Training services and test ranges need a jet-powered target drone that gunners and missile crews can track and shoot at. It flies like a small fast aircraft, comes down by parachute and flies again. We sell a hundred a year to ranges, whose three-man crews work outdoors with hand tools. They keep spare wings and tail panels, which must fit any aircraft without adjustment. The drone must show up clearly against sky and ground. If the command link is lost, it must stop its engine and release the parachute without help from the flight controller.

We machine, print, weld and work sheet metal and wood. Nearby suppliers mould, form, cast, laminate, forge and spin, and sell engines and avionics.

| Need | Target or limit |
|---|---|
| Length, span | at most 3.8 m, 1.65 m (trailer) |
| Mass | at most 55 kg empty, 74 kg at launch |
| Speed, manoeuvre | 150 m/s, 6 g at 74 kg |
| Flight time | at least 20 min at mixed throttle |
| Payload | 6 kg as two 3 kg units, each on four M4 screws in a 50 mm square, with 22.2 V, 2 A |
| Electrical supply | 22.2 V, 650 W peak |
| Catapult | 4.5 kN push; two pairs of arms 440 mm apart, each arm closing round a 10 mm neck, 12 mm high with 3.2 mm corner radii, above a 20 mm foot |
| Parachute opening | 7 kN |
| Landing, fuel nearly used | at most 8 m/s and 15 g |
| Wing or tail panel change | 15 min in the field |
| Storage | in sun, skin at 70 °C |
| Works cost | at most €60,000 |

**Design reasoning**

**1. What the flight asks for**

- At 6 g and 74 kg the lift is 6 × 74 × 9.81 = 4,360 N, or 2,180 N a side.
- At 150 m/s the dynamic pressure is 13.8 kPa. About 4.9 m² of skin at a drag coefficient of 0.005 gives 340 N of drag, so I buy a 400 N turbojet.
- The catapult puts 1,125 N on each of four shoes. If only two parachute legs pull, each takes 3.5 kN.

**2. A delta, because the span is short**

The exposed wing area is 0.83 m². A straight wing at the 1.65 m limit would need a 590 mm chord. At this wing's 5.5% root thickness it would be 32 mm deep, with no room for a 44 mm joiner block. A cropped delta is 68 mm deep at the root and spans 1,462 mm over its tip pods. Strakes carry its leading edge forward. A V-tail at 45° needs two panels and two drives, and stands clear of the exhaust.

**3. The engine under the belly**

Inside the 234 mm bore, a 150 mm engine would leave 42 mm all round. The tail servos, lying along their hinge lines, take up 56 mm, and the skin would sit beside the combustor. So the engine hangs from two rails in two steel bands, and comes out downward. The price is a nose-up moment of 400 N × 0.228 m = 91 N m, about 85 N at the tail. A 0.5 mm stainless shield on a 2 mm aerogel mat guards the belly.

**4. Balance places the parachute, fuel and payload**

I estimate the neutral point at y 1,210 from the tail tip, and the loaded centre of gravity at 1,335.

- A parachute in the tail would move 3.3 kg back by 1.9 m, and the balance by 88 mm, most of the margin. It goes ahead of the wing, under a lid on the crown.
- Both payload units in the nose would move the balance 105 mm forward, past my limit of 1,350. One goes there and one under the rear hatch.
- Two 10.7 l bladders lie near the balance point. They hold no air, so they feed at any attitude.

**5. Two wing frames take the big loads**

The catapult's 440 mm pitch sets these frames, 10 mm 6061 plates at y 960 and 1,400. They carry the shoes, the wing joiners and the four parachute anchors, astride the centre of gravity. Even if pushed at the foot, a shoe bends its 44 × 10 mm lug by 1,125 N × 28 mm. With two M5 holes taken off, that is about 44 MPa.

**6. Wings that slide off**

Two 7075 tubes pass through the body, 30 × 4 mm at the rear and 20 × 2 mm in front. If the wings carried all the lift and the rear tube all the bending, it would see 2,180 N × 0.255 m = 555 N m. That is about 410 MPa at its bolt hole, against a yield near 500. Strakes, body and front tube share the load, which leaves about 300 MPa.

Two M6 bolts hold each wing. The front tube has 1 mm of fore-and-aft play, so the rear one alone sets the wing fore and aft, and any spare should fit. Tail panels slide into the body on their own 14 mm tubes, each panel held by two M4 bolts under the rear hatch.

**7. Skins: the cost aim decides**

Glass and carbon laminate would be stiffer and lighter, but 32 skins an aircraft would each need hours of lay-up. I form them in polycarbonate: 3 mm for the body, 2 mm sheet for the wings, 1 mm for the control surfaces. The body breaks at y 1,920, so its longest half fits a 2,050 mm sheet. Flap, ruddervator and strake skins each serve as upper on one side and lower on the other.

Polycarbonate grows more than aluminium. Over the 1,663 mm top longerons, 50 K makes a difference of 3.5 mm, so the shells are bonded with elastic polyurethane. Its 0.05 mm bond line can't slip that far; it holds the skins back, at about 2.5 MPa at the longerons' ends.

**8. Control surfaces and their drives**

I take a hinge moment coefficient of 0.011 per degree.

| Axis | Needed at 150 m/s | Rated / peak |
|---|---|---|
| Flap, 9° | 4.6 N m | 5 / 10 N m |
| Ruddervator, 15° | 4.8 N m | 5 / 10 N m |
| Aileron, 15° | 2.8 N m | 3 / 5 N m |
| Parachute latch | 2.7 N m | 3 / 5 N m |

Full throws are kept for speeds up to 80 m/s, where 30° of flap needs 4.4 N m. The latch figure assumes 380 N of suction and spring force on the lid, all on the hook at 24 mm, with friction of 0.3.

- *Motor and gears:* 2.5 A × 0.0158 N m/A × 400 × 0.72 = 11.4 N m. The smaller servo gives 5.5 N m from 1.2 A.
- *Pushrod:* 11.4 N m on a 25 mm arm is 456 N. The M4 rod buckles at about 1,000 N.
- *Drive pins:* two hardened 5 mm pins push a jaw in the surface, and bend at about 380 MPa. Only their tips are held, so the panel slides off and the shaft may lie slightly off the hinge line.
- *Bearings:* the pins' side force loads the outer 6800 bearing with about 450 N at rated torque and 1,040 N at 11.4 N m. Its static rating is 600 to 850 N, depending on make.

**9. Coming down, and losing the link**

The lid draws out a 0.7 m² drogue, and five seconds later a cutter frees the 22 m² canopy. The drogue pulls 0.4 m² × 13.8 kPa = 5.5 kN, or 6.6 kN with an opening factor of 1.2. A vented airbag with 250 mm of stroke takes the landing: from 6.8 m/s the average is 9.4 g.

A separate receiver, fed from either of two batteries, shuts the fuel valve and opens the latch without the autopilot.

**10. Wires and hoses**

The loom runs under the tanks through edged 68 × 20 mm ways, with plugs at the wing roots. Fuel runs from the bladders through air trap, filter, pump and valve to the engine. The main battery holds 222 Wh. That is 20 min at the 650 W peak with nothing in reserve, so the flight time relies on a lower mean load, which must still be worked out.

**Making, at 100 a year**

- *Shells and skins:* formed in hollow tools, which give a true outside, then routed or sawn.
- *Top hatches and lid:* ASA sheet, laser cut and draped hot.
- *Frames, ribs, spars:* flat, without dies. Loaded plates are 6061 or 7075, laser cut; the rest are phenolic laminate, routed because a laser chars its resin.
- *Control surface cores, pods, blisters, trays:* printed PA12, because they are hollow and few.
- *Blocks, anchors, shoes:* milled. *Shafts, forks, cups, nose ring:* turned.
- *Nacelle:* rolled and spun aluminium, with stainless steel round the exhaust.
- *Longerons, decks, drive plates, parachute box:* 5052 strip and sheet, rolled, bent or left flat; the side longerons are polycarbonate, like the shells that they join.
- *Joiners, tail tubes, engine rails:* sawn and drilled.
- *Fuel tank shells:* rotation-moulded HDPE.
- *Bought:* engine, servos, avionics, batteries, bladders, parachute, airbag, bearings, rod ends, fasteners.

**Assembly and service**

1. Set frames, tanks and cradles into the notched side longerons.
2. Fit main deck, drives, loom and fuel parts.
3. Bond the upper shells, fit the remaining shafts, bond the lower shells, screw on the nose cone, then bond the strakes.
4. Slide on tail panels and wings, and bolt them.
5. Hang shield, rails, engine and nacelle; fit the shoes.
6. Pack the parachute; fit airbag, fore deck, payload and batteries; close the hatches, weigh and balance.

Batteries and nose payload come out through the belly hatch, aileron servos through covers under the wing.

**Check against the brief**

- *Length, span:* met, 3,400 of 3,800 and 1,462 of 1,650 mm.
- *Mass:* the class estimate is 44 kg empty, a piece-by-piece tally 48 kg. With 17 kg of fuel and the payload, the tally gives 71 kg. Within both limits on paper; to be weighed.
- *6 g:* to be tested with a wing load test; the rear joiner's 410 MPa against 500 leaves out the notch effect of its bolt hole, so its fatigue life must be worked out first.
- *150 m/s:* to be tested; 400 N against an estimated 340 N, but that is static thrust, which falls with speed. The maker's figure at 150 m/s decides whether a larger engine is needed.
- *Flight time:* to be tested. At 0.16 kg per N and hour, 17 kg lasts about 27 min at 60% thrust.
- *Payload:* met at both places with four M4 threads in a 50 mm square and 22.2 V, 2 A; flight with 6 kg to be tested.
- *Supply:* 22.2 V and 29 A with all peaks together meet the 650 W. The 30 A main fuse leaves no room for heat or a low battery, and must grow within the key switch's 40 A.
- *Catapult:* 440 mm pitch, 10 × 12 mm neck and 20 mm foot met; launch to be tested.
- *Parachute opening:* 6.6 kN estimated, to be tested; little is in hand, and above 7 kN the drogue must shrink.
- *Landing:* 6.8 m/s and about 13 g peak estimated, to be tested.
- *Panel change:* two bolts a panel, plus the rear hatch's ten screws for a tail panel; time and fit of spares to be tested.
- *70 °C:* bonds to be tested; the lithium batteries' storage limit must be asked of their maker, or they are kept elsewhere.
- *Visibility:* the skins are painted orange; to be tested.
- *Link loss:* provided for; to be tested.
- *Cost:* not costed; to be added up against €60,000 before release. Formed skins, laser-cut flat parts, shared skins and a bought engine serve it.

Weak spots: polycarbonate is softer and heavier than laminate; flap travel is small at full speed; peak torque exceeds the outer shaft bearing's static rating, and bends the 10 mm stainless shaft there to about 230 MPa, or 255 with torsion, past the yield of annealed 303, so the flap and ruddervator servos must be capped at about 1.4 A (6.4 N m, 580 N on the bearing), which isn't set yet; and the aircraft comes to rest on its two pads and one wing-tip pod, which will scuff.

design.py (build123d, millimetres) builds the pieces and their assembly, and ends with product, the parts list, where each made piece names the folder of its shop programs. Part 1 of 5:

FILE: design.py
"""Jet target drone: round body, cropped delta wing behind strakes, V-tail, belly turbojet, parachute recovery.

Pieces are laid out in the aircraft's axes: x to the right wing, y forward from the tail tip, z up from the centre line.
"""

import math
from collections import defaultdict, namedtuple
from functools import cache

from build123d import *


# Rated loads: 6 g at 74 kg, 150 m/s, a launch of 4.5 kN and an opening shock of 7 kN.

# ---- Body
LENGTH = 3400
BODY_R = 120
WALL = 3
BORE = BODY_R - WALL
TAIL_LINE = [(0, 0), (24, 8), (46, 22), (72, 45), (89, 70), (102, 100), (115, 155), (BODY_R, 230)]  # radius, y
NOSE_LINE = [(BODY_R, 2340), (114, 2550), (96, 2800), (65, 3060), (31, 3260), (4, LENGTH - 4)]
BREAK_Y = 1920  # seam between body and fore body
CONE_Y = 3060  # seam of the nose cone
GLUE, BUTT = 0.05, 0.08  # bond line of a face, and half that of a butt joint between formed pieces
SEAM = 0.8  # gap round a hatch

# ---- Hatches: half width, rear edge, front edge, rear and front corner radius
Hatch = namedtuple("Hatch", "half rear front rear_r front_r")
REAR_HATCH = Hatch(62, 245, 439, 20, 36)
LONG_HATCH = Hatch(58, 540, BREAK_Y - SEAM, 12, 0)
LID, LID_SILL = Hatch(116, BREAK_Y + SEAM, 2330, 0, 34), 40  # it wraps down to a sill at that height over the strakes
BELLY_HATCH, BELLY_SCREW = Hatch(62, 2323, 2868, 0, 0), 22  # and its screws' angle from the keel; batteries and nose payload go in here
TAIL_HATCH, TAIL_HATCH_LAP, TAIL_HATCH_ARC, TAIL_HATCH_SCREW = Hatch(58, 90, 222, 0, 0), 11, 88, 8  # for the ruddervators' servos and links
CAP_Y, CAP_D, CAP_TOP_D, CAP_H = 995, 50, 42, 10
BRIDGE_Y, BRIDGE_SCREW_Y = (426, 454), 434  # a strip under the rear hatch's front edge takes its middle screw
COAX_HOLE, SWITCH_HOLE = 8, 12.2
CSK_D, CSK_SINK = 6.72, 0.1  # head of an ISO 10642 M3, and how far it lies under the skin

# ---- Frames, each by the y of its rear face
FRAME_T, LIGHT_T, END_T = 10, 8, 4
END_FRAME_Y = 65
TAIL_FRAME_Y = (245, 363)
ENGINE_FRAME_Y = (536, 722)
WING_FRAME_Y = (960, 1400)
JOINT_FRAME_Y = 1898
LATCH_FRAME_Y = 2326
BAY_FRAME_Y, NOSE_FRAME_Y, FRAME_RIM = 2690, 2857, 13
RING_T, RING_RIM = 12, 8
RING_Y = (BREAK_Y - RING_T, BREAK_Y, LATCH_FRAME_Y - RING_T)
SILL_Z, FORE_SILL_Z = -62, 0
DECK_T, DECK_SCREW_X = 3, 10
DECK_W, FORE_DECK_W, PAYLOAD_SHELF_W = 128, 110, 100
CLEAT_L, CLEAT_LEG, CLEAT_T, CLEAT_REACH, CLEAT_DROP = 34, 20, 4, 13, 11  # an angle; its threads lie that far from the frame and from the deck
FORE_DECK_Z = FORE_SILL_Z - DECK_T  # it hangs under two cleats, and drops out through the belly hatch
PAYLOAD_SHELF_Z = FORE_DECK_Z - CLEAT_T  # likewise
PAYLOAD_Y, PAYLOAD_PITCH = (308, 2785), 50  # four M4 threads on the main deck, and four on the shelf
LOOM_Z, LOOM_WAY, EDGING_T = -93, (68, 20), 1.5
LUG_Z, LUG_W, LUG_SCREW_X = -124, 44, 15
SHOE_ANGLE = 140  # from the crown, so that the launcher's arms pass outside the nacelle
TAB_ARC, NOTCH_PLAY = 3, 0.1  # the load frames' tabs lie in notches along both edges of the side longerons, which space them
NOTCHED = [(y, LIGHT_T) for y in TAIL_FRAME_Y] + [(y, FRAME_T) for y in (*ENGINE_FRAME_Y, *WING_FRAME_Y, JOINT_FRAME_Y)]
Longeron = namedtuple("Longeron", "angle arc radius thick rear front")  # angles from the crown
TOP_LONGERON = Longeron(28.3, 12.8, BORE - GLUE, 4, TAIL_FRAME_Y[0], JOINT_FRAME_Y + FRAME_T)
SIDE_LONGERON = Longeron(90, 24, BORE - 2 * GLUE, 2, 235, LATCH_FRAME_Y + LIGHT_T)  # of the skins' own material: both halves of the body lap on it, 24 wide each
BAY_LONGERON = Longeron(69, 12, BORE - 2 * GLUE, 2, 1620, LATCH_FRAME_Y + LIGHT_T)  # carries the nose across the break, and is the seat of the lid along its sill

# ---- Wing and tail: place along the span, leading edge, trailing edge and thickness, at root and tip; skin as drawn down; bond line to the ribs
Panel = namedtuple("Panel", "root tip skin bond")
SKIN, SKIN_SHEET = 1.9, 2  # as drawn down, and the sheet before
WING = Panel((110, 1724, 481, 68), (687, 847, 603, 20), SKIN, BUTT)
TAIL = Panel((110, 474, 20, 35), (436, 272, 86, 15), 1.8, 0.25)
NOSE_SET = 1.65  # the skin's inner face starts this far behind the leading edge
FOIL = 1.0585  # brings the section v - v^4 to half the thickness
STRAKE_SEAM_Y = 1477
STRAKE = [(STRAKE_SEAM_Y + 0.5, 272, 1), (1520, 257, 0.95), (2335, 114, 0.14)]  # y, x of the edge, share of the thickness
STRAKE_RIB_Y, STRAKE_RIB_T = (STRAKE_SEAM_Y + 1, 1750, 2000), 6
DIHEDRAL, TAIL_DROP = 45, 24  # the tail planes meet this far under the centre line
TIP_CAP, TIP_PLUG = 5, 8
RIB_T, TIP_RIB_T, COVE_T = 3, 6, 9
WING_RIB_X = (122, 235, 400, 500, 591)
FLAP_RIB_X = 318  # halves the widest bay of the skins
TAIL_RIB_S = (148, 210, 280, 398)
JOINER_Y = (990, 1430)
JOINER_D, JOINER_HALF, JOINER_WALL = (30, 20), (408, 243), (4, 2)  # at 6 g the main one bears 300 MPa by its bolt hole
WING_BOLT_X, BODY_BOLT_X, WING_BOLT_HOLE = 141, 85, 13
SPARS = [(WING_FRAME_Y[1] + FRAME_T - RIB_T, 298), (WING_FRAME_Y[0] + FRAME_T - RIB_T, 585), (815, 681)]  # rear face, outer end
TAIL_TUBE_D, TAIL_TUBE_WALL, TAIL_TUBE_END, TAIL_BOLT_S = 14, 3, (286, 216), 102
Block = namedtuple("Block", "length depth height bolt screw_x screw_z")  # holds a tube against a frame or spar
JOINER_BLOCK = Block(30, 40, 44, 6, 9, 16)
TAIL_BLOCK = Block(32, 22, 36, 4, 9, 12.5)
BLOCK_TAP, DOWEL_D, DOWEL_L, DOWEL_REACH = 9, 4, 8, 5  # two dowels set each block on its frame or spar
DOWEL_PLAY = 0.1  # in the block: more than the two jigs differ by
PITCH_PLAY = 1  # the front tube of a wing or tail panel lies in oblong holes, so the rear one alone sets the panel fore and aft
JOINER_CHAMFER = 1
ROOT_PIN_Y, ROOT_PIN_D, ROOT_PIN_L, ROOT_PIN_END = ENGINE_FRAME_Y[1] + FRAME_T / 2, 6, 24, 130  # holds the wing's rear level with the flap's shaft
TAIL_TUBE_Y = (TAIL_FRAME_Y[0] + LIGHT_T + TAIL_BLOCK.depth / 2, TAIL_FRAME_Y[1] - TAIL_BLOCK.depth / 2)
WING_LEAD_Y, ROOT_SOCKET_D = 797, 12
Blend = namedtuple("Blend", "radius rear full fade front")  # moulded into the skins, above and below: it grows from rear to full, and runs out from fade to front
BLENDS = {WING: Blend(20, 590, 760, 1400, 2270), TAIL: Blend(12, 112, 180, 400, 452)}
BLEND_END, BLEND_SINK, BLEND_TOP = 3, 0.1, 80  # its radius at both ends; how far its toe lies in the skin; its steepest slope in the tool
ROOT_GAP, STRAKE_BOND = 0.3, 0.15  # between the body and a panel that slides off; the same for a bonded strake

# ---- Glass tape, laid wet inside every seam that has no strip or frame under it, so that no skin is held by its edge alone
Tape = namedtuple("Tape", "start end reach")  # along the edge, and how far it reaches in from it
TAPE_T, TAPE_W, TAPE_BOND, TAPE_FLAT = 0.4, 25, 0.1, 2  # the frames that it passes have a flat of that depth
EDGE_TAPES, STRAKE_TAPE = {WING: Tape(278, 680, 26), TAIL: Tape(152, 427, 18)}, Tape(1525, 2200, 13)
TAIL_SEAM_Y, FORE_SEAM_Y, CONE_SEAM_Y = (12, 232), (2336, 3040), (3080, 3300)

# ---- Pods and blisters
POD_X, POD_TAIL, POD_JOINT, POD_NOSE = 709, 557, 885, 974
POD_W, POD_H, POD_CHAMFER, POD_WALL, POD_PLUG = 44, 34, 7, 1.5, 12
POD_BOAT = [(POD_TAIL, 0.05), (563, 0.3), (575, 0.66), (590, 0.91), (608, 1)]  # y, share of the section
POD_SCREW_Y, POD_SEAT = (690, 790), 8
BLISTER_X, BLISTER_Y, BLISTER_R, BLISTER_HALF, BLISTER_H, BLISTER_WALL = 458, 742, 33, 96, 14, 1.6

# ---- Control surfaces: a point of the hinge line, its sweep, the surface's two ends and its hinges, all along the span
Surface = namedtuple("Surface", "panel pivot sweep inner outer hinges")
SWEEP = 11.5
FLAP = Surface(WING, (63, 580), SWEEP, 128, 431, (169, 286, 396))
AILERON = Surface(WING, (461, 655), 0, 435, 588, (460, 571))
RUDDERVATOR = Surface(TAIL, (71, 103), SWEEP, 136, 395, (186, 365))
RUDDERVATOR_CORNER = (26, 24)
RIGHT_FLAP_DOWN, RIGHT_AILERON_DOWN, RIGHT_RUDDERVATOR_DOWN = 17, 9, 2
# Full throws hold up to 80 m/s. The autopilot narrows them to what the rated torques give: at 150 m/s, 9 degrees of flap and 15 of the others.
FLAP_THROW, AILERON_THROW, RUDDERVATOR_THROW = (-20, 30), (-20, 20), (-25, 25)  # down is positive
END_GAP, LIP, COVE = 3, 7, 12  # beside a surface; from the hinge line to the skin's edge and to the rear spar
EDGE_T, SURFACE_SKIN, SURFACE_SHEET, SURFACE_BOND = 1.2, 0.95, 1, 0.1  # trailing edge; the skins as drawn down, and their sheet; bond line to the core
CORE_WALL, CORE_NOSE, CORE_BLOCK = 1.4, 5, 18  # the core's nose shell reaches that far behind the hinge line; width of its blocks
KNUCKLE_R, FORK_SHANK, FORK_SHANK_D, HINGE_PIN, HINGE_PIN_L = 3.5, 13, 6, 2.5, 6
EYE_T, EYE_R, EYE_W, EYE_LENGTH = 2.5, 3.5, 5, 18
POCKET_BOND = 0.18  # on each side of an eye or a jaw in the core: it takes up what print and stock stray by
NOTCH_W, NOTCH_DEPTH, ROUTED_R = 8.5, 4.2, 3.2
SHAFT_RELIEF, HORN_L = 5.5, 28  # along the shaft, the skins end that far ahead of the hinge line; foot of an aileron's horn

# ---- Drives, in axes with x outward along the hinge line and y forward
# Both servos have a motor of 0.0158 N m/A, which turns 13,400 rpm idle on 22.2 V, and steel spur gears that pass 72%.
Rating = namedtuple("Rating", "amps ratio rated peak speed")  # peak current; N m; degrees a second, idle
SERVO = Rating(2.5, 400, 5, 10, 190)  # its peak current gives 11.4 N m
FLAT_SERVO = Rating(1.2, 400, 3, 5, 190)  # its peak current gives 5.5 N m; 5 N m at full speed would be 17 W of the 27 W that it draws
ARM, PUSHROD, ARM_FACE, BALL_W = 25, 95, -22, 7
ROD_END, ROD_LENGTH = 24, 70
PLATE_T, PLATE_BEND, PLATE_W, PLATE_FLANGE, PLATE_AFT, PLATE_FORE = 4, 6, 46, 28, 34, 142
FLANGE_SCREW_S, FLANGE_SCREW_Z = -10, 14
SERVO_CASE, SERVO_OFFSET, SERVO_HOLES, SERVO_TOP, SERVO_TAB = (56, 66, 30), 16, (75, 17), -14, 3
FLAT_CASE, FLAT_HOLES, FLAT_LUG = (30, 40, 20), (16, 48), (2, 3)  # lug: its seat above the axis, and its thickness
SHELF_T, SHELF_L, SHELF_TAB = 4, 80, 24
SERVO_OPENING, ARM_SLOT = (44, 62), (10, 40)  # the lead's plug and slack lie in the blister, over the opening
COVER, COVER_SCREW, COVER_SEAT = (58, 86), 33.5, 8
BEARING_D, BEARING_BORE, BEARING_W = 19, 10, 5  # 6800
CUP_D, CUP_ENDS, CUP_FLANGE_D, CUP_FLANGE, CUP_BORE, CUP_SCREW_R = 24, (-13, 28), 44, 4, 16, 17.5
SHAFT_D, SHAFT_STEP_D, SHAFT_STEP, SHAFT_NECK, SHAFT_END, SHAFT_HEX, SHAFT_HOLE = 14, 12.5, 31, 63, 98, 8, 18
PRESS, SLIP, HEX_PLAY = 0.02, 0.03, 0.06  # interference of the pins; play of the bearings in cup and on shaft; play on each flat of the shaft, which the set screw takes up
DRIVE_PIN_X, DRIVE_PIN_D, DRIVE_PIN_L = (76, 91), 5, 36
JAW_L, JAW_H, JAW_DEPTH, JAW_SLOT, JAW_BACK = 27, 7.4, 8, 6, 26.5  # a channel in the surface grips only the pins' tips, so the shaft may lie off the hinge line
JAW_X, SHAFT_FLOAT = sum(DRIVE_PIN_X) / 2, 1
LEVER_T, LEVER_HUB, LEVER_TIP, SET_SCREW_ANGLE = 8, 10, 5.5, 60

# ---- Fuel
TANK_Y, TANK_L, TANK_R, TANK_FLAT, TANK_WALL, TANK_CORNER, TANK_END = (1020, 1480), 370, 107, 85, 2.5, 24, 18
CRADLE_T, CRADLE_BITE = 6, 6
PORT, PORT_D, PORT_L = (52, -42), 10, 18  # these ports vent the room between shell and bladder
NECK_D, CAP_REACH, HOSE_H, BLADDER_T = 50, 41, 10, 0.4  # a bladder goes in and out through the neck
BARB_D, BARB_BORE = 4.6, 3.2  # for hose of 6 x 4

# ---- Engine and nacelle
ENGINE_Z, ENGINE_R, ENGINE_FACE, ENGINE_EXIT = -228, 75, 812, 480
RAIL, RAIL_T, RAIL_Y, RAIL_BOLT_Z = 25, 3, (528, 978), -139
BAND_Y, BAND_W, BAND_T, BAND_BOLT, BAND_DRAW = (620, 700), 40, 1.5, 11, 0.6
COWL_R, COWL_T, COWL_Y, COWL_LAP, COWL_GAP, COWL_TOP = 86, 1, (510, 1020), 15, 27, -121
COWL_BOLT_Y, COWL_BOLT_Z, SPACER_D, SPACER_BORE = (565, 930), -135, 10, 7
COWL_SCREWS = (60, 140, 220, 300)
LIP_Y, LIP_R, LIP_TURN, DUCT_R, DUCT_GAP = 1150, 6, 68, 54, 1
FORMER_Y, FORMER_T = 920, 4
PYLON_NOSE, PYLON_WALL, CLINCH_HOLE = 1120, 2, 4.2
BOAT_Y, BOAT_R, BOAT_T, BOAT_BEND = 400, 58, 0.6, 3
PIPE_R, PIPE_Y = 48, (330, 470)
SHIELD_Y, SHIELD_ARC, SHIELD_T, MAT_T, SHIELD_SCREW, SHIELD_SPACER = (235, 736), 70, 0.5, 2, 20, 6
PAD_L, PAD_H, PAD_W, PAD_SET, FRONT_PAD_Y = 170, 22, 20, 0.3, 2960
SHOE_L, SHOE_FLANGE, SHOE_NECK, SHOE_FOOT = 24, (48, 6), (10, 12), (20, 6)  # width and height of each step
CENTRE_Z = PAD_H - PAD_SET + COWL_T + COWL_R - ENGINE_Z  # the centre line above the floor

# ---- Recovery
RISER_ANGLE, RISER_W, RISER_T, RISER_SEWN, RISER_DIVE = 39, 20, 2, 103, 1940
RISER_SWING, RISER_RAMP = 11, 110  # a rear leg lies that far outboard where it passes the front one's anchor
ANCHOR_W, ANCHOR_L, ANCHOR_SLOT, ANCHOR_FOOT = 32, 14, (21, 11), 86  # a clevis on the front face of each wing frame
ANCHOR_R, ANCHOR_PIN, ANCHOR_BOLT_R, ANCHOR_BOLT_PITCH = 118, 8, 98, 16  # at 3.5 kN a leg, its pin bears 310 MPa and each bolt at most 5.3 kN
ANCHOR_Y = [y + FRAME_T + ANCHOR_L / 2 for y in WING_FRAME_Y]  # one behind the centre of gravity and one ahead, so the aircraft hangs level
AIRBAG_Y, AIRBAG_W, AIRBAG_H, AIRBAG_LEAD_Y = (1200, 1640), 104, 40, 1440
BOX_HALF, BOX_FLOOR, BOX_TOP, BOX_T = 80, -55, 62, 1
PACK_Y, PACK_R = (RISER_DIVE - 6, 2240), 104
POST_W, POST_FOOT, POST_SCREW_Z, LID_KNUCKLE, LID_PIN = 18, 84, (91, 102), 5, 4
FORK_REACH, LID_OFF, LID_FLIGHT = 3, 45, 250  # the spine's fork reaches that far behind the pin; by that angle the lid has left it
LANYARD_AT, LANYARD_HOLE = (2200, 111), 4
SPINE_T, SPINE_H = 6, 12
HOOK_AT, HOOK_R, HOOK_BEAK, HOOK_T, HOOK_LEAN, HOOK_THROW = (2280, 72), 24, 7, 3, 35, 70
HOOK_PLAY, HOOK_RAMP = 0.5, (1.5, 4)  # over the lid's toe; the lead-in that draws the lid down
LATCH_SCREWS, LATCH_LEAD = [(-26, 60), (30, 60)], (56, 78)
PLUNGER_AT, SENSOR_AT, TOWER_Z = (-16, 2302), (-16, 2284), 102
NOSE_RING, LENS_R, LENS_Y = (18, 15, 52), 49, 3098  # seat and spigot lengths, and bore radius
CONE_PLAY = 0.3  # for the formed wall of a spare nose cone

# ---- Equipment, by width, length, height, and x and y on its deck
Unit = namedtuple("Unit", "w l h x y")
AUTOPILOT = Unit(44, 46, 18, -28, 762)
ENGINE_CONTROLLER = Unit(44, 70, 18, -8, 610)
TERMINATION = Unit(30, 44, 14, 0, 678)
AIR_TRAP = Unit(32, 100, 60, 36, 808)
FILTER = Unit(16, 50, 18, 24, 416)  # filter and pump lie under the rear hatch
PUMP = Unit(28, 64, 30, -20, 416)
VALVE = Unit(22, 40, 32, -20, 498)
RADIO = Unit(70, 66, 22, 0, 2415)
TRANSPONDER = Unit(66, 100, 30, 0, 2535)
SCORER = Unit(60, 48, 34, 0, 2645)
MAIN_BATTERY = Unit(64, 165, 58, 0, 2440)
RECOVERY_BATTERY = Unit(36, 105, 42, -8, 2600)
REAR_OUTLET, NOSE_OUTLET = Unit(14, 24, 12, -46, PAYLOAD_Y[0]), Unit(14, 24, 12, 30, 2735)
EAR, EAR_T, SOCKET_D, SOCKET_H, BARB, BARB_Z = 9, 2, 9, 5, 12, 10
DAMPER_D, DAMPER_H, DAMPER_Y = 8, 8, 17
TRAY_WALL, TRAY_PLAY, TRAY_EAR_T, TRAY_END = 2, 3, 3, 42  # the play on every side is filled with foam, and lets a pack swell
FOAM_W = 16
BOARD, BOARD_CORNER = Unit(66, 150, 1.6, -29, 872), 3
BOARD_HOLES = [(x, y) for x in (-28, 28) for y in (-70, 4, 70)]
BOARD_SOCKETS = {
    "left aileron": (-27, -57), "left flap": (-27, -42), "left ruddervator": (-27, -27),
    "right aileron": (27, -57), "right flap": (27, -42), "right ruddervator": (27, -27),
    "autopilot": (0, -67), "termination": (0, -55), "latch": (-7, -43), "airbag": (7, -43),
    "valve": (-24, -12), "rear payload": (-8, -12), "nose payload": (8, -12), "avionics": (24, -12),
    "engine": (-24, 52), "main battery": (0, 66), "recovery battery": (24, 52),
}  # fmt: skip
STANDOFF, STANDOFF_HOLE = 10, 4.2
LOOM_HOLE, HOSE_HOLE = (19, 900), (-20, 560, 22, 24)  # x and y; the second with width and length
SWITCH_AT, OVERBOARD_AT, COUPLING_AT = [(2450, 128), (2450, 232)], (930, 112), (1875, 130)  # y and angle: main and arming switch; tank vent; fuelling
SCORING_AT, STUB = [(2620, 120), (2620, 240)], 10
TERMINATION_ANTENNA_Y, TRANSPONDER_ANTENNA_Y, RADIO_ANTENNA_Y, PITOT_Y = 1790, 1960, 2095, 2205  # all stay clear of the ground between the two pads
BELLY_PASS, GROMMET_D = [(-15, 745), (15, 745)], 12  # fuel hose and engine loom go down here; the plugs pass before the slit grommets go in

FLIP = Rot(0, 180, 0)
HAND = {1: "Right", -1: "Left"}
CLEAR = {3: 3.4, 4: 4.5, 5: 5.5, 6: 6.6}
PITCH = {3: 0.5, 4: 0.7, 5: 0.8, 6: 1, 12: 1}
FOOT = (Align.CENTER, Align.CENTER, Align.MIN)
HEAD = (Align.CENTER, Align.CENTER, Align.MAX)


# ================================================================ Geometry that many pieces share


def sin(angle):
    return math.sin(math.radians(angle))


def cos(angle):
    return math.cos(math.radians(angle))


def polar(r, angle):
    """A point of a cross-section, by its angle from the crown toward the right wing."""
    return r * sin(angle), r * cos(angle)


def steps(a, b, count):
    return [a + (b - a) * k / count for k in range(count + 1)]


def crowded(a, b, count):
    """Steps that are shorter toward both ends."""
    return [a + (b - a) * sin(angle) ** 2 for angle in steps(0, 90, count)]


def facing(point, way):
    """A place whose z points along way."""
    return Location(Plane(point, z_dir=way))


def station(front):
    """Stands a flat piece across the body, with its front face at that y."""
    return Pos(0, front, 0) * Rot(90, 0, 0)


def upright(x):
    """Stands a flat piece along the body, from that x outward."""
    return Location(Plane.YZ.offset(x))


def panel_axes(panel, side):
    """The axes of a wing or tail panel. The left one is the right one turned over, so its z points down."""
    if panel is WING:
        return Pos(0, 0, 0) if side > 0 else FLIP
    return Pos(0, 0, -TAIL_DROP) * Rot(0, -DIHEDRAL if side > 0 else DIHEDRAL - 180, 0)


def tail_point(s, n, side=1):
    """x and z of a point that lies s along a tail panel and n above it."""
    return side * (s * cos(DIHEDRAL) - n * sin(DIHEDRAL)), s * sin(DIHEDRAL) + n * cos(DIHEDRAL) - TAIL_DROP


def hinge_axes(surface):
    return Pos(*surface.pivot) * Rot(0, 0, surface.sweep)


def along_hinge(surface, s):
    return (s - surface.pivot[0]) / cos(surface.sweep)


def hinge_y(surface, s, ahead=0):
    return surface.pivot[1] + along_hinge(surface, s) * sin(surface.sweep) + ahead / cos(surface.sweep)


def brick(x, y, z):
    return Solid.make_box(x[1] - x[0], y[1] - y[0], z[1] - z[0], Plane((x[0], y[0], z[0])))


def bore(d, depth, above=1):
    """What a drill takes out under a place's origin."""
    return Solid.make_cylinder(d / 2, depth + above, Plane((0, 0, -depth)))


def turned(outline):
    """A solid of revolution about z from (radius, z) corners."""
    with BuildPart() as part:
        with BuildSketch(Plane.XZ):
            Polygon(*outline, align=None)
        revolve(axis=Axis.Z)
    return part.part


@cache
def blind_thread(d, depth):
    """A tapped hole with the tap drill's run-out and point under it."""
    core, floor = (d - PITCH[d]) / 2, depth + 3 * PITCH[d]
    return turned([(0, 0), (0, -floor - 0.6 * core), (core, -floor), (core, -depth), (d / 2, -depth), (d / 2, 0)])


def drilled(d, depth):
    """A blind hole with the drill's point under it."""
    return turned([(0, 0), (0, -depth - 0.3 * d), (d / 2, -depth), (d / 2, 0)])


@cache
def countersunk(depth):
    top, hole = CSK_D / 2 + CSK_SINK, CLEAR[3] / 2
    return Rot(0, 0, 70) * turned([(0, 1), (0, -depth), (hole, -depth), (hole, hole - top), (top + 1, 1)])


@cache
def hull_lines(inset=0):
    """Tail and nose of the body's outline (x is the radius), or of a face that lies inset under it."""
    tail = Edge.make_spline([Vector(p) for p in TAIL_LINE], [Vector(cos(16), sin(16)), Vector(0, 1)])
    nose = Edge.make_spline([Vector(p) for p in NOSE_LINE], [Vector(0, 1), Vector(-sin(13), cos(13))])
    if not inset:
        return tail, nose
    lines = []
    for line in (tail, nose):
        points = [line @ k + (line % k).rotate(Axis.Z, 90) * inset for k in steps(0, 1, 14)]
        points[0] = Vector(0, inset / cos(16)) if line is tail else points[0]
        lines.append(Edge.make_spline(points, [line % 0, line % 1]))
    return lines


@cache
def hull_point(y, inset=0):
    """Radius of the body at y, and the slope of its outline there."""
    if TAIL_LINE[-1][1] <= y <= NOSE_LINE[0][1]:
        return BODY_R - inset, 0
    line, low, high = hull_lines(inset)[y > NOSE_LINE[0][1]], 0, 1
    for _ in range(24):
        k = (low + high) / 2
        low, high = (k, high) if (line @ k).Y < y else (low, k)
    return (line @ k).X, math.degrees(math.atan2((line % k).X, (line % k).Y))


def on_hull(y, angle, out=0):
    """A place on the body's skin, with z square to it."""
    r, slope = hull_point(y)
    return Rot(0, angle, 0) * Pos(0, y, r) * Rot(slope, 0, 0) * Pos(0, 0, out)


def crown_angle(x, r=BODY_R):
    return math.degrees(math.asin(x / r))


@cache
def hull_face(inset=0):
    tail, nose = hull_lines(inset)
    with BuildSketch() as face:
        with BuildLine():
            add([tail, nose])
            Line(tail @ 1, nose @ 0)
            tip = Vector(0, LENGTH - 1.3 * inset)
            TangentArc(tip, nose @ 1, tangent=(1, 0))
            Line(tip, tail @ 0)
        make_face()
    return face.sketch


@cache
def hull(rear, front, wall=0, side=0):
    """The body from rear to front: solid, or a shell of that wall; whole, or its upper (1) or lower (-1) half."""
    outer, inner = hull_face(), hull_face(wall)
    with BuildPart() as part:
        with BuildSketch():
            add(outer)
            if wall:
                add(inner, mode=Mode.SUBTRACT)
            with Locations((0, rear)):
                Rectangle(2 * BODY_R, front - rear, align=Align.MIN, mode=Mode.INTERSECT)
        revolve(axis=Axis((0, 0, 0), (0, -side or 1, 0)), revolution_arc=180 if side else 360)
    return part.part


def section(panel, s):
    """Leading edge, trailing edge and thickness at s along the span."""
    share = (s - panel.root[0]) / (panel.tip[0] - panel.root[0])
    return [a + (b - a) * share for a, b in zip(panel.root[1:], panel.tip[1:])]


def half(panel, s, y, inside=False):
    """Height of the skin's outer or inner face above the chord plane."""
    lead, trail, thick = section(panel, s)
    lead -= NOSE_SET * inside
    v = math.sqrt(max(lead - y, 0) / (lead - trail))
    return FOIL * thick * (v - v**4) + EDGE_T / 2 * v**2 - panel.skin * inside


def foil(panel, s, way=1, inside=False, share=1):
    """The upper (1) or lower (-1) curve of the symmetric section, thickest at 40% of the chord."""
    lead, trail, thick = section(panel, s)
    lead -= NOSE_SET * inside
    poles = [(0, 0), (0, 1 / 4), (1 / 6, 1 / 2), (1 / 2, 3 / 4), (1, 0)]
    return Edge.make_bezier(*[(s, lead - (lead - trail) * u, way * (FOIL * thick * share * h + EDGE_T / 2 * u - panel.skin * inside)) for u, h in poles])


def closed(curve):
    nose, tail = curve @ 0, curve @ 1
    heel = Vector(tail.X, tail.Y, nose.Z)
    return Wire([curve, Edge.make_line(tail, heel), Edge.make_line(heel, nose)])


@cache
def panel_half(panel, way, inner, outer, inside=False):
    """What lies between the chord plane and a panel's skin."""
    return Solid.make_loft([closed(foil(panel, s, way, inside)) for s in (inner, outer)], ruled=True)


def strake_row(y):
    (y0, *a), (y1, *b) = STRAKE[:2] if y <= STRAKE[1][0] else STRAKE[1:]
    return [p + (q - p) * (y - y0) / (y1 - y0) for p, q in zip(a, b)]


def strake_points(y, inside=False):
    """(x, z) of the strake's section from its edge to inside the body: the wing's section at the seam, shrunk."""
    edge, share = strake_row(y)
    root, full = WING.root[0] - 10, STRAKE[0][1]
    return [(edge - inside * SKIN * share * 0.6 - (edge - root) * v**2, share * half(WING, full - (full - root) * v**2, STRAKE_SEAM_Y) * (v > 0) - inside * SKIN * 1.03) for v in steps(0, 1, 8)]


@cache
def strake_half(way, rear, inside=False):
    wires = []
    for y in (rear, STRAKE[1][0], STRAKE[2][0]):
        points = [Vector(x, y, way * z) for x, z in strake_points(y, inside)]
        heel = Vector(points[-1].X, y, points[0].Z)
        wires.append(Wire([Edge.make_spline(points, parameters=list(range(len(points)))), Edge.make_line(points[-1], heel), Edge.make_line(heel, points[0])]))
    return Solid.make_loft(wires, ruled=True)


Sheet = namedtuple("Sheet", "start heading path thick width")  # path: straights, and bends as (angle to the left, inner radius)


def walk(sheet):
    """Point and heading of a sheet's middle line at the start, middle and end of each stretch."""
    point, way = Vector(sheet.start), Vector(cos(sheet.heading), sin(sheet.heading))
    for item in sheet.path:
        if isinstance(item, tuple):
            arm = way.rotate(Axis.Z, math.copysign(90, item[0])) * (item[1] + sheet.thick / 2)
            marks = [(point + arm - arm.rotate(Axis.Z, a), way.rotate(Axis.Z, a)) for a in steps(0, item[0], 2)]
        else:
            marks = [(point + way * k, way) for k in steps(0, item, 2)]
        yield item, marks
        point, way = marks[-1]


def bent(sheet):
    """A sheet bent or rolled about z, from z = 0 to its width."""
    with BuildPart() as part:
        with BuildSketch():
            with BuildLine():
                ends = []
                for item, marks in walk(sheet):
                    sides = [[p + way.rotate(Axis.Z, turn) * sheet.thick / 2 for p, way in marks] for turn in (90, -90)]
                    for a, b, c in sides:
                        ThreePointArc(a, b, c) if isinstance(item, tuple) else Line(a, c)
                    ends += [[side[k] for side in sides] for k in (0, 2)]
                Line(*ends[0])
                Line(*ends[-1])
            make_face()
        extrude(amount=sheet.width, dir=(0, 0, 1))
    return part.part


def rolled(radius, middle, arc, thick, width):
    """A strip rolled to that inner radius about the origin; middle is its angle from the crown, and a negative arc rolls it from the other edge."""
    return Sheet(polar(radius + thick / 2, middle + arc / 2), 90 + math.copysign(90, arc) - middle - arc / 2, [(arc, radius)], thick, width)


Notch = namedtuple("Notch", "start end rear front")  # cut in the flat of a rolled strip: between two angles from the crown, and along y


def notched_strip(sheet, front, notches):
    """A rolled strip that ends at y = front, less its notches."""
    blank = bent(sheet)
    with BuildPart() as part:
        add(blank)
        for notch in notches:
            with BuildSketch(Plane.XY.offset(front - notch.front)):
                Polygon((0, 0), polar(2 * BODY_R, notch.end), polar(2 * BODY_R, notch.start), align=None)
            extrude(amount=notch.front - notch.rear, dir=(0, 0, 1), mode=Mode.SUBTRACT)
    return part.part


def omega(radius, gap, top, thick, width):
    """A hoop that opens at the crown into two upright tabs, 2 x gap apart inside."""
    bend = 2
    lean = crown_angle(gap + thick + bend, radius + thick + bend)
    tab = top - (radius + thick + bend) * cos(lean)
    return Sheet((-gap - thick / 2, top), -90, [tab, (lean - 90, bend), (360 - 2 * lean, radius), (lean - 90, bend), tab], thick, width)


# ================================================================ Shells and hatches


def hatch_plan(hatch, gap=0, front=0, rear=0):
    """A hatch seen from above, grown by gap; front and rear run it out past an open end."""
    with BuildSketch() as plan:
        with Locations((0, hatch.rear - gap - rear)):
            Rectangle(2 * (hatch.half + gap), hatch.front - hatch.rear + 2 * gap + front + rear, align=(Align.CENTER, Align.MIN))
        for end, r in ((0, hatch.rear_r), (-1, hatch.front_r)):
            if r:
                fillet(plan.vertices().group_by(Axis.Y)[end], r + gap)
    return plan.sketch


REAR_HATCH_SCREWS = [(side * x, y) for side in (-1, 1) for x, y in ((50, 258), (55, 313), (55, 378), (50, 418))] + [(0, TAIL_FRAME_Y[0] + LIGHT_T / 2 + 1), (0, BRIDGE_SCREW_Y)]
JOINT_SCREW_X = 33
LONG_HATCH_SCREWS = [(side * 51, y) for side in (-1, 1) for y in range(570, 1800, 300)] + [(side * JOINT_SCREW_X, JOINT_FRAME_Y + FRAME_T / 2) for side in (-1, 1)]
BELLY_SCREWS = [on_hull(y + LIGHT_T / 2, 180 + side * BELLY_SCREW) for y in (LATCH_FRAME_Y, BAY_FRAME_Y, NOSE_FRAME_Y) for side in (-1, 1)]
TAIL_HATCH_SCREWS = [on_hull(y, 180 + side * crown_angle(TAIL_HATCH.half - TAIL_HATCH_SCREW, hull_point(y)[0])) for y in (TAIL_HATCH.rear + TAIL_HATCH_SCREW, TAIL_HATCH.front - TAIL_HATCH_SCREW) for side in (-1, 1)]
SHIELD_SCREWS = [(y + thick / 2, 180 + side * SHIELD_SCREW) for y, thick in NOTCHED if y < SHIELD_Y[1] for side in (-1, 1)]
ANTENNAS = [on_hull(y, 180) for y in (TERMINATION_ANTENNA_Y, TRANSPONDER_ANTENNA_Y, RADIO_ANTENNA_Y)]
CONE_SCREWS = [on_hull(CONE_Y + 8, angle) for angle in range(45, 360, 90)]


def on_crown(spots):
    return [on_hull(y, crown_angle(x)) for x, y in spots]


def side_holes():
    """Place and diameter of the holes along the seam: joiners, wing lead, root pin and flap shaft."""
    holes = [(on_hull(y, 90), d + 1) for y, d in zip(JOINER_Y, JOINER_D)] + [(on_hull(WING_LEAD_Y, 90), ROOT_SOCKET_D + 0.2)]
    return holes + [(on_hull(ROOT_PIN_Y, 90), ROOT_PIN_D + 1), (on_hull(hinge_y(FLAP, BORE), 90), SHAFT_HOLE)]


def seam_holes():
    return [(turn * at, d) for turn in (Pos(0, 0, 0), FLIP) for at, d in side_holes()]


def tail_holes():
    """Place and diameter of the holes for the tail tubes and the ruddervator shafts."""
    holes = []
    for side in (1, -1):
        axes = panel_axes(TAIL, side)
        holes += [(axes * facing((TAIL_RIB_S[0], y, 0), (1, 0, 0)), TAIL_TUBE_D + 1) for y in TAIL_TUBE_Y]
        holes += [(axes * hinge_axes(RUDDERVATOR) * facing((SHAFT_NECK, 0, 0), (1, 0, 0)), SHAFT_HOLE)]
    return holes


def belly_opening(hatch):
    return hatch_plan(hatch._replace(rear_r=2, front_r=2), 1.5 * SEAM)


@cache
def body_upper_cuts():
    plans = [hatch_plan(REAR_HATCH, SEAM), hatch_plan(LONG_HATCH, SEAM, front=20)]
    with BuildSketch() as cuts:
        add(plans)
        with Locations([(side * (polar(BORE, RISER_ANGLE)[0] - 2), y) for side in (-1, 1) for y in ANCHOR_Y]):
            RectangleRounded(ANCHOR_W + 10, ANCHOR_L + 3, 3.2)
    return cuts.sketch


@cache
def body_lower_cuts():
    opening = belly_opening(TAIL_HATCH)
    with BuildSketch() as cuts:
        add(opening)
        with Locations([(0, y + FRAME_T / 2) for y in (*ENGINE_FRAME_Y, *WING_FRAME_Y)]):
            RectangleRounded(LUG_W + 5, FRAME_T + 1, 3.2)
        with Locations([(side * polar(BODY_R, SHOE_ANGLE)[0], y + FRAME_T / 2) for side in (-1, 1) for y in WING_FRAME_Y]):
            RectangleRounded(LUG_W + 2, FRAME_T + 1, 3.2)
        with Locations(BELLY_PASS):
            Circle(GROMMET_D / 2)
    return cuts.sketch


def half_shell(rear, front, side):
    """The upper (1) or lower (-1) half of the body's skin, short of its neighbours by the bond line."""
    with BuildPart() as part:
        add(hull(rear and rear + BUTT, front - BUTT * (front < LENGTH), WALL, side))
        add(brick((-2 * BODY_R, 2 * BODY_R), (-10, LENGTH + 10), sorted((side * BUTT, side * 2 * BODY_R))), mode=Mode.INTERSECT)
    return part.part


def routed(shell, cuts, mode=Mode.SUBTRACT):
    """A shell trimmed straight down along an outline."""
    with BuildPart() as part:
        add(shell)
        extrude(cuts.faces(), amount=2 * BODY_R, dir=(0, 0, 1), both=True, mode=mode)
    return part.part


def make_body_upper_shell():
    with BuildPart() as part:
        add(routed(half_shell(0, BREAK_Y, 1), body_upper_cuts()))
        for at, d in seam_holes() + tail_holes():
            add(at * bore(d, 34), mode=Mode.SUBTRACT)
    return part.part


def make_body_lower_shell():
    with BuildPart() as part:
        add(routed(half_shell(0, BREAK_Y, -1), body_lower_cuts()))
        for at, d in seam_holes() + [(on_hull(*spot), CLEAR[3]) for spot in SHIELD_SCREWS] + [(on_hull(*spot), PORT_D + 0.2) for spot in (OVERBOARD_AT, COUPLING_AT)]:
            add(at * bore(d, 8), mode=Mode.SUBTRACT)
        add([at * bore(COAX_HOLE, 8) for at in (on_hull(AIRBAG_LEAD_Y, 180), ANTENNAS[0])], mode=Mode.SUBTRACT)
    return part.part


def fore_upper_cuts():
    return hatch_plan(LID, SEAM, rear=20)


def fore_lower_cuts():
    return belly_opening(BELLY_HATCH)


def make_fore_upper_shell():
    blank, opening = half_shell(BREAK_Y, CONE_Y, 1), fore_upper_cuts()
    with BuildPart() as part:
        add(blank)
        with BuildSketch(Plane.XY.offset(LID_SILL)):
            add(opening)
        extrude(amount=BODY_R, mode=Mode.SUBTRACT)
        sills = part.edges().filter_by(Axis.Y).filter_by_position(Axis.Z, LID_SILL - 0.1, LID_SILL + 0.1)
        chamfer(sills.sort_by(Axis.X)[1:3], 0.4)  # deburred, for the canopy slides out over them
    return part.part


def make_fore_lower_shell():
    with BuildPart() as part:
        add(routed(half_shell(BREAK_Y, CONE_Y, -1), fore_lower_cuts()))
        add([at * bore(COAX_HOLE, 8) for at in (*ANTENNAS[1:], on_hull(PITOT_Y, 180), *[on_hull(*spot) for spot in SCORING_AT])], mode=Mode.SUBTRACT)
        add([on_hull(*at) * bore(SWITCH_HOLE, 8) for at in SWITCH_AT], mode=Mode.SUBTRACT)
    return part.part


def hatch(plan, screws=()):
    """Cut flat and draped hot over a form, so its edges are square to the skin."""
    box = plan.bounding_box()
    crown = Face.revolve(Edge.make_line((BODY_R, box.min.Y - 5), (BODY_R, box.max.Y + 5)), -180, Axis.Y)
    skin = (crown & Solid.extrude(plan.face(), (0, 0, 2 * BODY_R))).face()
    with BuildPart() as part:
        thicken(skin, WALL, normal_override=(0, 0, -1), clean=False)
        for at in screws:
            add(at * countersunk(WALL + 1), mode=Mode.SUBTRACT)
    return part.part


def make_rear_hatch():
    return hatch(hatch_plan(REAR_HATCH), on_crown(REAR_HATCH_SCREWS))


def notched(hatch):
    """A hatch's outline with the notch for the lid's hinge."""
    whole = hatch_plan(hatch)
    with BuildSketch() as plan:
        add(whole)
        with Locations((0, BREAK_Y)):
            RectangleRounded(POST_W + 4, 2 * LID_KNUCKLE + 6, 3.2, mode=Mode.SUBTRACT)
        if hatch is LID:  # it ends over the sills, and the risers go in at its rear edge
            Rectangle(2 * math.sqrt(1 - ((LID_SILL + SEAM) / BORE) ** 2) * BODY_R, 2 * LENGTH, mode=Mode.INTERSECT)
            with Locations([(side * polar(BODY_R, RISER_ANGLE)[0], BREAK_Y) for side in (-1, 1)]):
                RectangleRounded(RISER_W + 4, 2 * (RISER_DIVE - BREAK_Y) + 10, 3.2, mode=Mode.SUBTRACT)
    return plan.sketch


def make_long_hatch():
    with BuildPart() as part:
        add(hatch(notched(LONG_HATCH), on_crown(LONG_HATCH_SCREWS)))
        add(on_hull(CAP_Y, 0) * bore(COAX_HOLE, 8), mode=Mode.SUBTRACT)
    return part.part


def make_parachute_lid():
    return hatch(notched(LID))


def belly_hatch(hatch, screws):
    with BuildPart() as part:
        add(routed(hull(hatch.rear - 5, hatch.front + 5, WALL, -1), hatch_plan(hatch), Mode.INTERSECT))
        add([at * bore(CLEAR[3], WALL + 1) for at in screws], mode=Mode.SUBTRACT)
    return part.part


def make_belly_hatch():
    return belly_hatch(BELLY_HATCH, BELLY_SCREWS)


def make_tail_hatch():
    return belly_hatch(TAIL_HATCH, TAIL_HATCH_SCREWS)


def make_tail_hatch_frame():
    """Bonded inside the shell; the hatch lies on its inner edge, and its corners take the inserts."""
    lap, top = TAIL_HATCH_LAP, WALL + 2 * BUTT
    outer, inner, window = hull_face(top), hull_face(top + 9), hatch_plan(TAIL_HATCH._replace(rear_r=30, front_r=30), -9)
    with BuildPart() as part:
        with BuildSketch(Plane.XY.rotated((0, 90 - TAIL_HATCH_ARC / 2, 0))):
            add(outer)
            add(inner, mode=Mode.SUBTRACT)
            with Locations((0, TAIL_HATCH.rear - lap)):
                Rectangle(BODY_R, TAIL_HATCH.front - TAIL_HATCH.rear + 2 * lap, align=Align.MIN, mode=Mode.INTERSECT)
        revolve(axis=Axis.Y, revolution_arc=TAIL_HATCH_ARC)
        extrude(window.faces(), amount=-BODY_R, dir=(0, 0, 1), mode=Mode.SUBTRACT)
        add([at * bore(4, top + 10) for at in TAIL_HATCH_SCREWS], mode=Mode.SUBTRACT)
    return part.part


def make_nose_cone_half():
    with BuildPart() as part:
        add(half_shell(CONE_Y, LENGTH, 1))
        add([at * bore(CLEAR[3], WALL + 1) for at in CONE_SCREWS if at.position.Z > 0], mode=Mode.SUBTRACT)
    return part.part


def make_seam_tape(rear, front):
    outer, inner = hull_face(WALL + TAPE_BOND), hull_face(WALL + TAPE_BOND + TAPE_T)
    with BuildPart() as part:
        with BuildSketch(Plane.XY.rotated((0, -60, 0))):
            add(outer)
            add(inner, mode=Mode.SUBTRACT)
            with Locations((0, rear)):
                Rectangle(BODY_R, front - rear, align=Align.MIN, mode=Mode.INTERSECT)
        revolve(axis=Axis.Y, revolution_arc=120)
        Box(4 * BODY_R, 2 * LENGTH, TAPE_W, mode=Mode.INTERSECT)
    return part.part


def nose_ring_outline():
    """Its cone runs across the seam: the shells are bonded to the rear of it, and the nose cone is screwed to the front."""
    seat, spigot, bore_r = NOSE_RING
    rear, seam, front = (round(hull_point(y, WALL)[0] - 0.03, 2) for y in (CONE_Y - seat, CONE_Y, CONE_Y + spigot))
    return [(bore_r, spigot), (front - CONE_PLAY, spigot), (seam - CONE_PLAY, 0), (seam, -1), (rear, -seat), (bore_r, -seat)]


NOSE_RING_AT = Pos(0, CONE_Y, 0) * Rot(-90, 0, 0)


def make_nose_ring():
    with BuildPart() as part:
        add(turned(nose_ring_outline()))
        add([NOSE_RING_AT.inverse() * at * bore(3, 18) for at in CONE_SCREWS], mode=Mode.SUBTRACT)
    return part.part


def make_antenna_cap():
    with BuildPart() as part:
        with Locations((0, 0, -WALL)):
            Cone(CAP_D / 2 + 1, CAP_TOP_D / 2 + 1, CAP_H + WALL, align=FOOT)
        fillet(part.edges().sort_by(Axis.Z)[-1], 2)
        Cylinder(CAP_TOP_D / 2 - 2, 2 * (CAP_H - 2), mode=Mode.SUBTRACT)
        with Locations((0, 0, -BODY_R)):
            Cylinder(BODY_R, 2 * CAP_D, rotation=(90, 0, 0), mode=Mode.SUBTRACT)
    return part.part


# ================================================================ Frames, longerons and decks


def plate(sketch, thick):
    with BuildPart() as part:
        extrude(sketch.faces(), amount=thick, dir=(0, 0, 1))
    return part.part


@cache
def frame_blank(*longerons, lugs=(), tabs=False):
    """A disc that fits the shell, notched for the longerons, with the loom's way; lugs: their angles from the crown."""
    side_longeron = SIDE_LONGERON._replace(arc=SIDE_LONGERON.arc - 2 * TAB_ARC * tabs)
    with BuildSketch() as blank:
        Circle(BORE - GLUE)
        for longeron in (side_longeron, *longerons):
            for side in (-1, 1):
                edges = [side * longeron.angle + k * (longeron.arc / 2 + 0.2) for k in (-1, 0, 1)]
                with BuildLine():
                    floor = ThreePointArc([polar(longeron.radius - longeron.thick - GLUE, a) for a in edges])
                    Polyline(floor @ 1, polar(BORE + 5, edges[2]), polar(BORE + 5, edges[0]), floor @ 0)
                make_face(mode=Mode.SUBTRACT)
        for angle in lugs:
            with Locations(Location(polar(-LUG_Z, angle), -angle)):
                Rectangle(LUG_W, 20, align=(Align.CENTER, Align.MAX))
        with Locations((0, LOOM_Z)):
            SlotOverall(*LOOM_WAY, mode=Mode.SUBTRACT)
    return blank.sketch


def both(*points):
    return [(side * x, z) for x, z in points for side in (-1, 1)]


def rim_hole(angle, thick):
    """A place on a frame's rim, with z outward."""
    return facing((*polar(BORE, angle), thick / 2), (*polar(1, angle), 0))


def edge_holes(x, z, thick, way):
    return [facing((side * x, z, thick / 2), (0, way, 0)) for side in (-1, 1)]


def cleat_holes(z):
    return both((DECK_SCREW_X, z))


def main_frame(holes, lugs=()):
    """A load frame with a lug through the keel and a sill for the deck; holes: {diameter: centres}; lugs: further ones."""
    blank = frame_blank(TOP_LONGERON, lugs=(180, *lugs), tabs=True)
    with BuildPart() as part:
        with BuildSketch():
            add(blank)
            with BuildSketch(mode=Mode.SUBTRACT) as window:
                with Locations((0, SILL_Z)):
                    Rectangle(76, 164, align=(Align.CENTER, Align.MIN))
                    Rectangle(DECK_W + 16, 34, align=(Align.CENTER, Align.MIN))
                fillet(window.vertices(), 7)
            for d, centres in [*holes.items(), (CLEAR[4], cleat_holes(SILL_Z - CLEAT_DROP))]:
                with Locations(centres):
                    Circle(d / 2, mode=Mode.SUBTRACT)
        extrude(amount=FRAME_T)
        add([at * bore(5, 26) for at in edge_holes(LUG_SCREW_X, LUG_Z, FRAME_T, -1)], mode=Mode.SUBTRACT)
        add([Rot(0, 0, 180 - angle) * at * blind_thread(5, 12) for angle in lugs for at in edge_holes(LUG_SCREW_X, LUG_Z, FRAME_T, -1)], mode=Mode.SUBTRACT)
    return part.part


def flange_screws(surface):
    """Where a drive plate's flange is screwed to a frame, in the panel's axes."""
    return [(surface.pivot[0] + FLANGE_SCREW_S, way * FLANGE_SCREW_Z) for way in (-1, 1)]


def block_screws(block, s):
    return [(s + a * block.screw_x, b * block.screw_z) for a in (-1, 1) for b in (-1, 1)]


def block_dowels(block, s):
    return [(s, way * block.screw_z) for way in (-1, 1)]


def shield_threads(thick):
    return [rim_hole(180 + side * SHIELD_SCREW, thick) * blind_thread(3, 6) for side in (-1, 1)]

ANCHOR_BOLTS = both(*[tuple(Vector(polar(ANCHOR_BOLT_R, RISER_ANGLE)) + Vector(polar(way * ANCHOR_BOLT_PITCH / 2, RISER_ANGLE + 90)))[:2] for way in (-1, 1)])
LOW_HOLE = (22, both((54, -82)))  # diameter and centres


def make_engine_frame():
    with BuildPart() as part:
        add(main_frame(dict([(CLEAR[4], both(*flange_screws(FLAP))), (38, both((86, 0), (70, 52))), LOW_HOLE])))
        add(shield_threads(FRAME_T), mode=Mode.SUBTRACT)
        add([rim_hole(side * 90, FRAME_T) * bore(ROOT_PIN_D - PRESS, 20) for side in (-1, 1)], mode=Mode.SUBTRACT)
    return part.part


def make_wing_frame():
    holes = {CLEAR[4]: both(*block_screws(JOINER_BLOCK, BODY_BOLT_X)), DOWEL_D - PRESS: both(*block_dowels(JOINER_BLOCK, BODY_BOLT_X)), CLEAR[6]: ANCHOR_BOLTS, 32: both((68, 42))}
    return main_frame(holes, (SHOE_ANGLE, -SHOE_ANGLE))


def make_joint_frame():
    """A ring, deeper at the crown for the lid's hinge and at the keel for the loom."""
    blank = frame_blank(TOP_LONGERON, BAY_LONGERON, tabs=True)
    with BuildPart() as part:
        with BuildSketch():
            add(blank)
            with BuildSketch(mode=Mode.SUBTRACT) as window:
                Circle(BORE - FRAME_RIM - 2)
                with Locations((0, 5)):
                    Rectangle(2 * BORE, 156, mode=Mode.INTERSECT)
                fillet(window.vertices().filter_by(lambda v: abs(v.Y) > 1), 7)
            with Locations([(0, z) for z in POST_SCREW_Z]):
                Circle(CLEAR[4] / 2, mode=Mode.SUBTRACT)
        extrude(amount=FRAME_T)
        add([rim_hole(side * crown_angle(JOINT_SCREW_X), FRAME_T) * blind_thread(3, 8) for side in (-1, 1)], mode=Mode.SUBTRACT)
    return part.part


TAIL_DOWELS = both(*[tail_point(*p) for p in block_dowels(TAIL_BLOCK, TAIL_BOLT_S)])


def make_tail_frame():
    blank, screws = frame_blank(TOP_LONGERON, tabs=True), both(*[tail_point(*p) for p in flange_screws(RUDDERVATOR) + block_screws(TAIL_BLOCK, TAIL_BOLT_S)])
    with BuildPart() as part:
        with BuildSketch():
            add(blank)
            with BuildSketch(mode=Mode.SUBTRACT) as window:
                right = [(84, SILL_Z), (84, -10), (17, -10), (17, 44), (42, 76), (30, 100)]
                Polygon(*right, *[(-x, z) for x, z in reversed(right)], align=None)
                fillet(window.vertices(), 7)
            for d, centres in ((CLEAR[4], screws + cleat_holes(SILL_Z - CLEAT_DROP)), (DOWEL_D - PRESS, TAIL_DOWELS), (28, both((88, 10))), LOW_HOLE):
                with Locations(centres):
                    Circle(d / 2, mode=Mode.SUBTRACT)
        extrude(amount=LIGHT_T)
        add([Pos(0, 0, -1) * rim_hole(0, LIGHT_T) * blind_thread(3, 8)], mode=Mode.SUBTRACT)
        add(shield_threads(LIGHT_T), mode=Mode.SUBTRACT)
    return part.part


def make_end_frame():
    r = round(hull_point(END_FRAME_Y, WALL)[0] - 0.15, 1)
    with BuildPart() as part:
        with BuildSketch():
            Circle(r)
            Rectangle(2 * (r - TAPE_FLAT), 2 * BODY_R, mode=Mode.INTERSECT)
            with Locations((0, -36)):
                Circle(32, mode=Mode.SUBTRACT)
            with Locations((0, 48)):
                Circle(20, mode=Mode.SUBTRACT)
            with Locations(both(*[tail_point(*p) for p in flange_screws(RUDDERVATOR)])):
                Circle(CLEAR[4] / 2, mode=Mode.SUBTRACT)
        extrude(amount=END_T)
    return part.part


def belly_threads(y):
    return [station(y + LIGHT_T).inverse() * at * blind_thread(3, WALL + 6) for at in BELLY_SCREWS if abs(at.position.Y - y) < LIGHT_T]


def bay_frame(y, ways):
    """A ring in the nose, with a bar across it for cleats that point up (1), down (-1) or both ways."""
    r, levels = round(hull_point(y + LIGHT_T, WALL)[0] - 0.1, 1), [FORE_SILL_Z + way * CLEAT_DROP for way in ways]
    with BuildPart() as part:
        with BuildSketch():
            Circle(r)
            Rectangle(2 * (r - TAPE_FLAT), 2 * BODY_R, mode=Mode.INTERSECT)
            with BuildSketch(mode=Mode.SUBTRACT) as windows:
                Circle(r - FRAME_RIM + 2)
                with Locations((0, sum(levels) / len(levels))):
                    Rectangle(2 * r, max(levels) - min(levels) + 14, mode=Mode.SUBTRACT)
                fillet(windows.vertices().filter_by(lambda v: abs(v.Y) > 1), 5)
            with Locations([hole for z in levels for hole in cleat_holes(z)]):
                Circle(CLEAR[4] / 2, mode=Mode.SUBTRACT)
            if len(ways) > 1:
                with Locations(both((35, FORE_SILL_Z), (68, FORE_SILL_Z))):
                    Circle(12, mode=Mode.SUBTRACT)
        extrude(amount=LIGHT_T)
        add(belly_threads(y), mode=Mode.SUBTRACT)
    return part.part


def make_latch_frame():
    blank, sill = frame_blank(BAY_LONGERON), FORE_SILL_Z + CLEAT_DROP
    holes = {CLEAR[4]: LATCH_SCREWS + cleat_holes(sill), GROMMET_D: [LATCH_LEAD], 32: both((88, 24), (88, -24))}
    with BuildPart() as part:
        with BuildSketch():
            add(blank)
            with BuildSketch(mode=Mode.SUBTRACT) as window:
                with Locations((0, sill + 7)):
                    Rectangle(FORE_DECK_W + 16, 30, align=(Align.CENTER, Align.MIN))
                    Rectangle(CLEAT_L, 86, align=(Align.CENTER, Align.MIN))
                fillet(window.vertices(), 7)
            with Locations((0, sill - 7)):
                RectangleRounded(FORE_DECK_W + 16, 72, 20, align=(Align.CENTER, Align.MAX), mode=Mode.SUBTRACT)
            for d, centres in holes.items():
                with Locations(centres):
                    Circle(d / 2, mode=Mode.SUBTRACT)
        extrude(amount=LIGHT_T)
        add(belly_threads(LATCH_FRAME_Y), mode=Mode.SUBTRACT)
    return part.part


def make_bay_frame():
    return bay_frame(BAY_FRAME_Y, (1, -1))


def make_nose_frame():
    return bay_frame(NOSE_FRAME_Y, (-1,))


def make_bay_ring():
    """Splices the shells at the break, and carries the parachute box at both ends."""
    blank = frame_blank(BAY_LONGERON)
    with BuildPart() as part:
        with BuildSketch():
            add(blank)
            with BuildSketch(mode=Mode.SUBTRACT):
                with Locations((0, BOX_FLOOR - BOX_T - GLUE)):
                    Rectangle(2 * (BOX_HALF + BOX_T + GLUE), 200, align=(Align.CENTER, Align.MIN))
                Circle(BORE - 12, mode=Mode.INTERSECT)
                with Locations((0, BODY_R)):
                    Rectangle(POST_W + 12, 40)
            with BuildSketch(mode=Mode.SUBTRACT) as windows:
                Circle(BORE - RING_RIM - 2)
                with Locations((0, BOX_FLOOR - RING_RIM)):
                    Rectangle(2 * (BOX_HALF + RING_RIM), 200, align=(Align.CENTER, Align.MIN), mode=Mode.SUBTRACT)
                Rectangle(LOOM_WAY[0] + 2 * RING_RIM, 2 * BODY_R, mode=Mode.SUBTRACT)
                fillet(windows.vertices().filter_by(lambda v: abs(v.Y) > 1), 3)
        extrude(amount=RING_T)
    return part.part


def tank_section(inset=0):
    with BuildSketch() as outline:
        Circle(TANK_R - inset)
        Rectangle(3 * TANK_R, 2 * (TANK_FLAT - inset), mode=Mode.INTERSECT)
        fillet(outline.vertices().filter_by(lambda v: abs(v.Y) > 1), TANK_CORNER - inset)
    return outline.sketch


def make_tank_cradle():
    """Seats on a tank's rounded end, so that two of them hold it every way."""
    blank, seat = frame_blank(TOP_LONGERON, BAY_LONGERON), tank_section(TANK_END - math.sqrt(TANK_END**2 - (TANK_END - CRADLE_BITE) ** 2) - 0.1)
    with BuildPart() as part:
        with BuildSketch():
            add(blank)
            add(seat, mode=Mode.SUBTRACT)
            with Locations((0, LOOM_Z + LOOM_WAY[1] / 2)):
                Rectangle(*LOOM_WAY, mode=Mode.SUBTRACT)
            with Locations((0, TANK_FLAT + HOSE_H)):
                SlotOverall(60, 14, mode=Mode.SUBTRACT)
        extrude(amount=CRADLE_T)
    return part.part


def longeron_sheet(longeron, middle):
    return rolled(longeron.radius - longeron.thick, middle, longeron.arc, longeron.thick, longeron.front - longeron.rear)


def anchor_notches(side):
    edges = sorted(side * angle for angle in (RISER_ANGLE - crown_angle(ANCHOR_W / 2 + 0.5, BORE - TOP_LONGERON.thick), RISER_ANGLE))
    return [Notch(*edges, y - ANCHOR_L / 2 - 1, y + ANCHOR_L / 2 + 1) for y in ANCHOR_Y]


def frame_notches():
    edges = [SIDE_LONGERON.angle + way * SIDE_LONGERON.arc / 2 for way in (-1, 1)]
    return [Notch(edge - TAB_ARC, edge + TAB_ARC, y - NOTCH_PLAY, y + thick + NOTCH_PLAY) for edge in edges for y, thick in NOTCHED]


def make_right_top_longeron():
    """Its threads lie off its middle, so there is a right and a left one."""
    own, blank = station(TOP_LONGERON.front).inverse(), notched_strip(longeron_sheet(TOP_LONGERON, TOP_LONGERON.angle), TOP_LONGERON.front, anchor_notches(1))
    with BuildPart() as part:
        add(blank)
        add([own * at * bore(3, 10) for at in on_crown([(x, y) for x, y in REAR_HATCH_SCREWS + LONG_HATCH_SCREWS if x > JOINT_SCREW_X])], mode=Mode.SUBTRACT)
    return part.part


def make_left_top_longeron():
    return mirror(make_right_top_longeron(), Plane.YZ)


def make_side_longeron():
    own, blank = station(SIDE_LONGERON.front).inverse(), notched_strip(longeron_sheet(SIDE_LONGERON, SIDE_LONGERON.angle), SIDE_LONGERON.front, frame_notches())
    with BuildPart() as part:
        add(blank)
        add([own * at * bore(d, 10) for at, d in side_holes()], mode=Mode.SUBTRACT)
    return part.part


def make_bay_longeron():
    return bent(longeron_sheet(BAY_LONGERON, 0))


def bridge_sheet():
    arc = 2 * TOP_LONGERON.angle - TOP_LONGERON.arc - 0.4
    return longeron_sheet(TOP_LONGERON._replace(arc=arc, rear=BRIDGE_Y[0], front=BRIDGE_Y[1]), 0)


def make_hatch_bridge():
    blank = bent(bridge_sheet())
    with BuildPart() as part:
        add(blank)
        add(station(BRIDGE_Y[1]).inverse() * on_hull(BRIDGE_SCREW_Y, 0) * bore(3, 10), mode=Mode.SUBTRACT)
    return part.part


def ears(unit):
    return [(unit.x + side * (unit.w + EAR) / 2, unit.y) for side in (-1, 1)]


def tray_screws(unit):
    return both(*[((unit.w + EAR) / 2 + TRAY_PLAY + TRAY_WALL + 1, way * (unit.l / 2 - TRAY_END)) for way in (-1, 1)])


DAMPERS = [(x, y + way * DAMPER_Y) for x, y in ears(AUTOPILOT) for way in (-1, 1)]
STANDOFFS = [(BOARD.x + x, BOARD.y + y) for x, y in BOARD_HOLES]
DECK_SCREW_Y = [TAIL_FRAME_Y[0] + LIGHT_T + CLEAT_REACH] + [y - CLEAT_REACH for y in (TAIL_FRAME_Y[1], *ENGINE_FRAME_Y, WING_FRAME_Y[0])]
FORE_DECK_SCREW_Y = [LATCH_FRAME_Y + LIGHT_T + CLEAT_REACH, BAY_FRAME_Y - CLEAT_REACH]
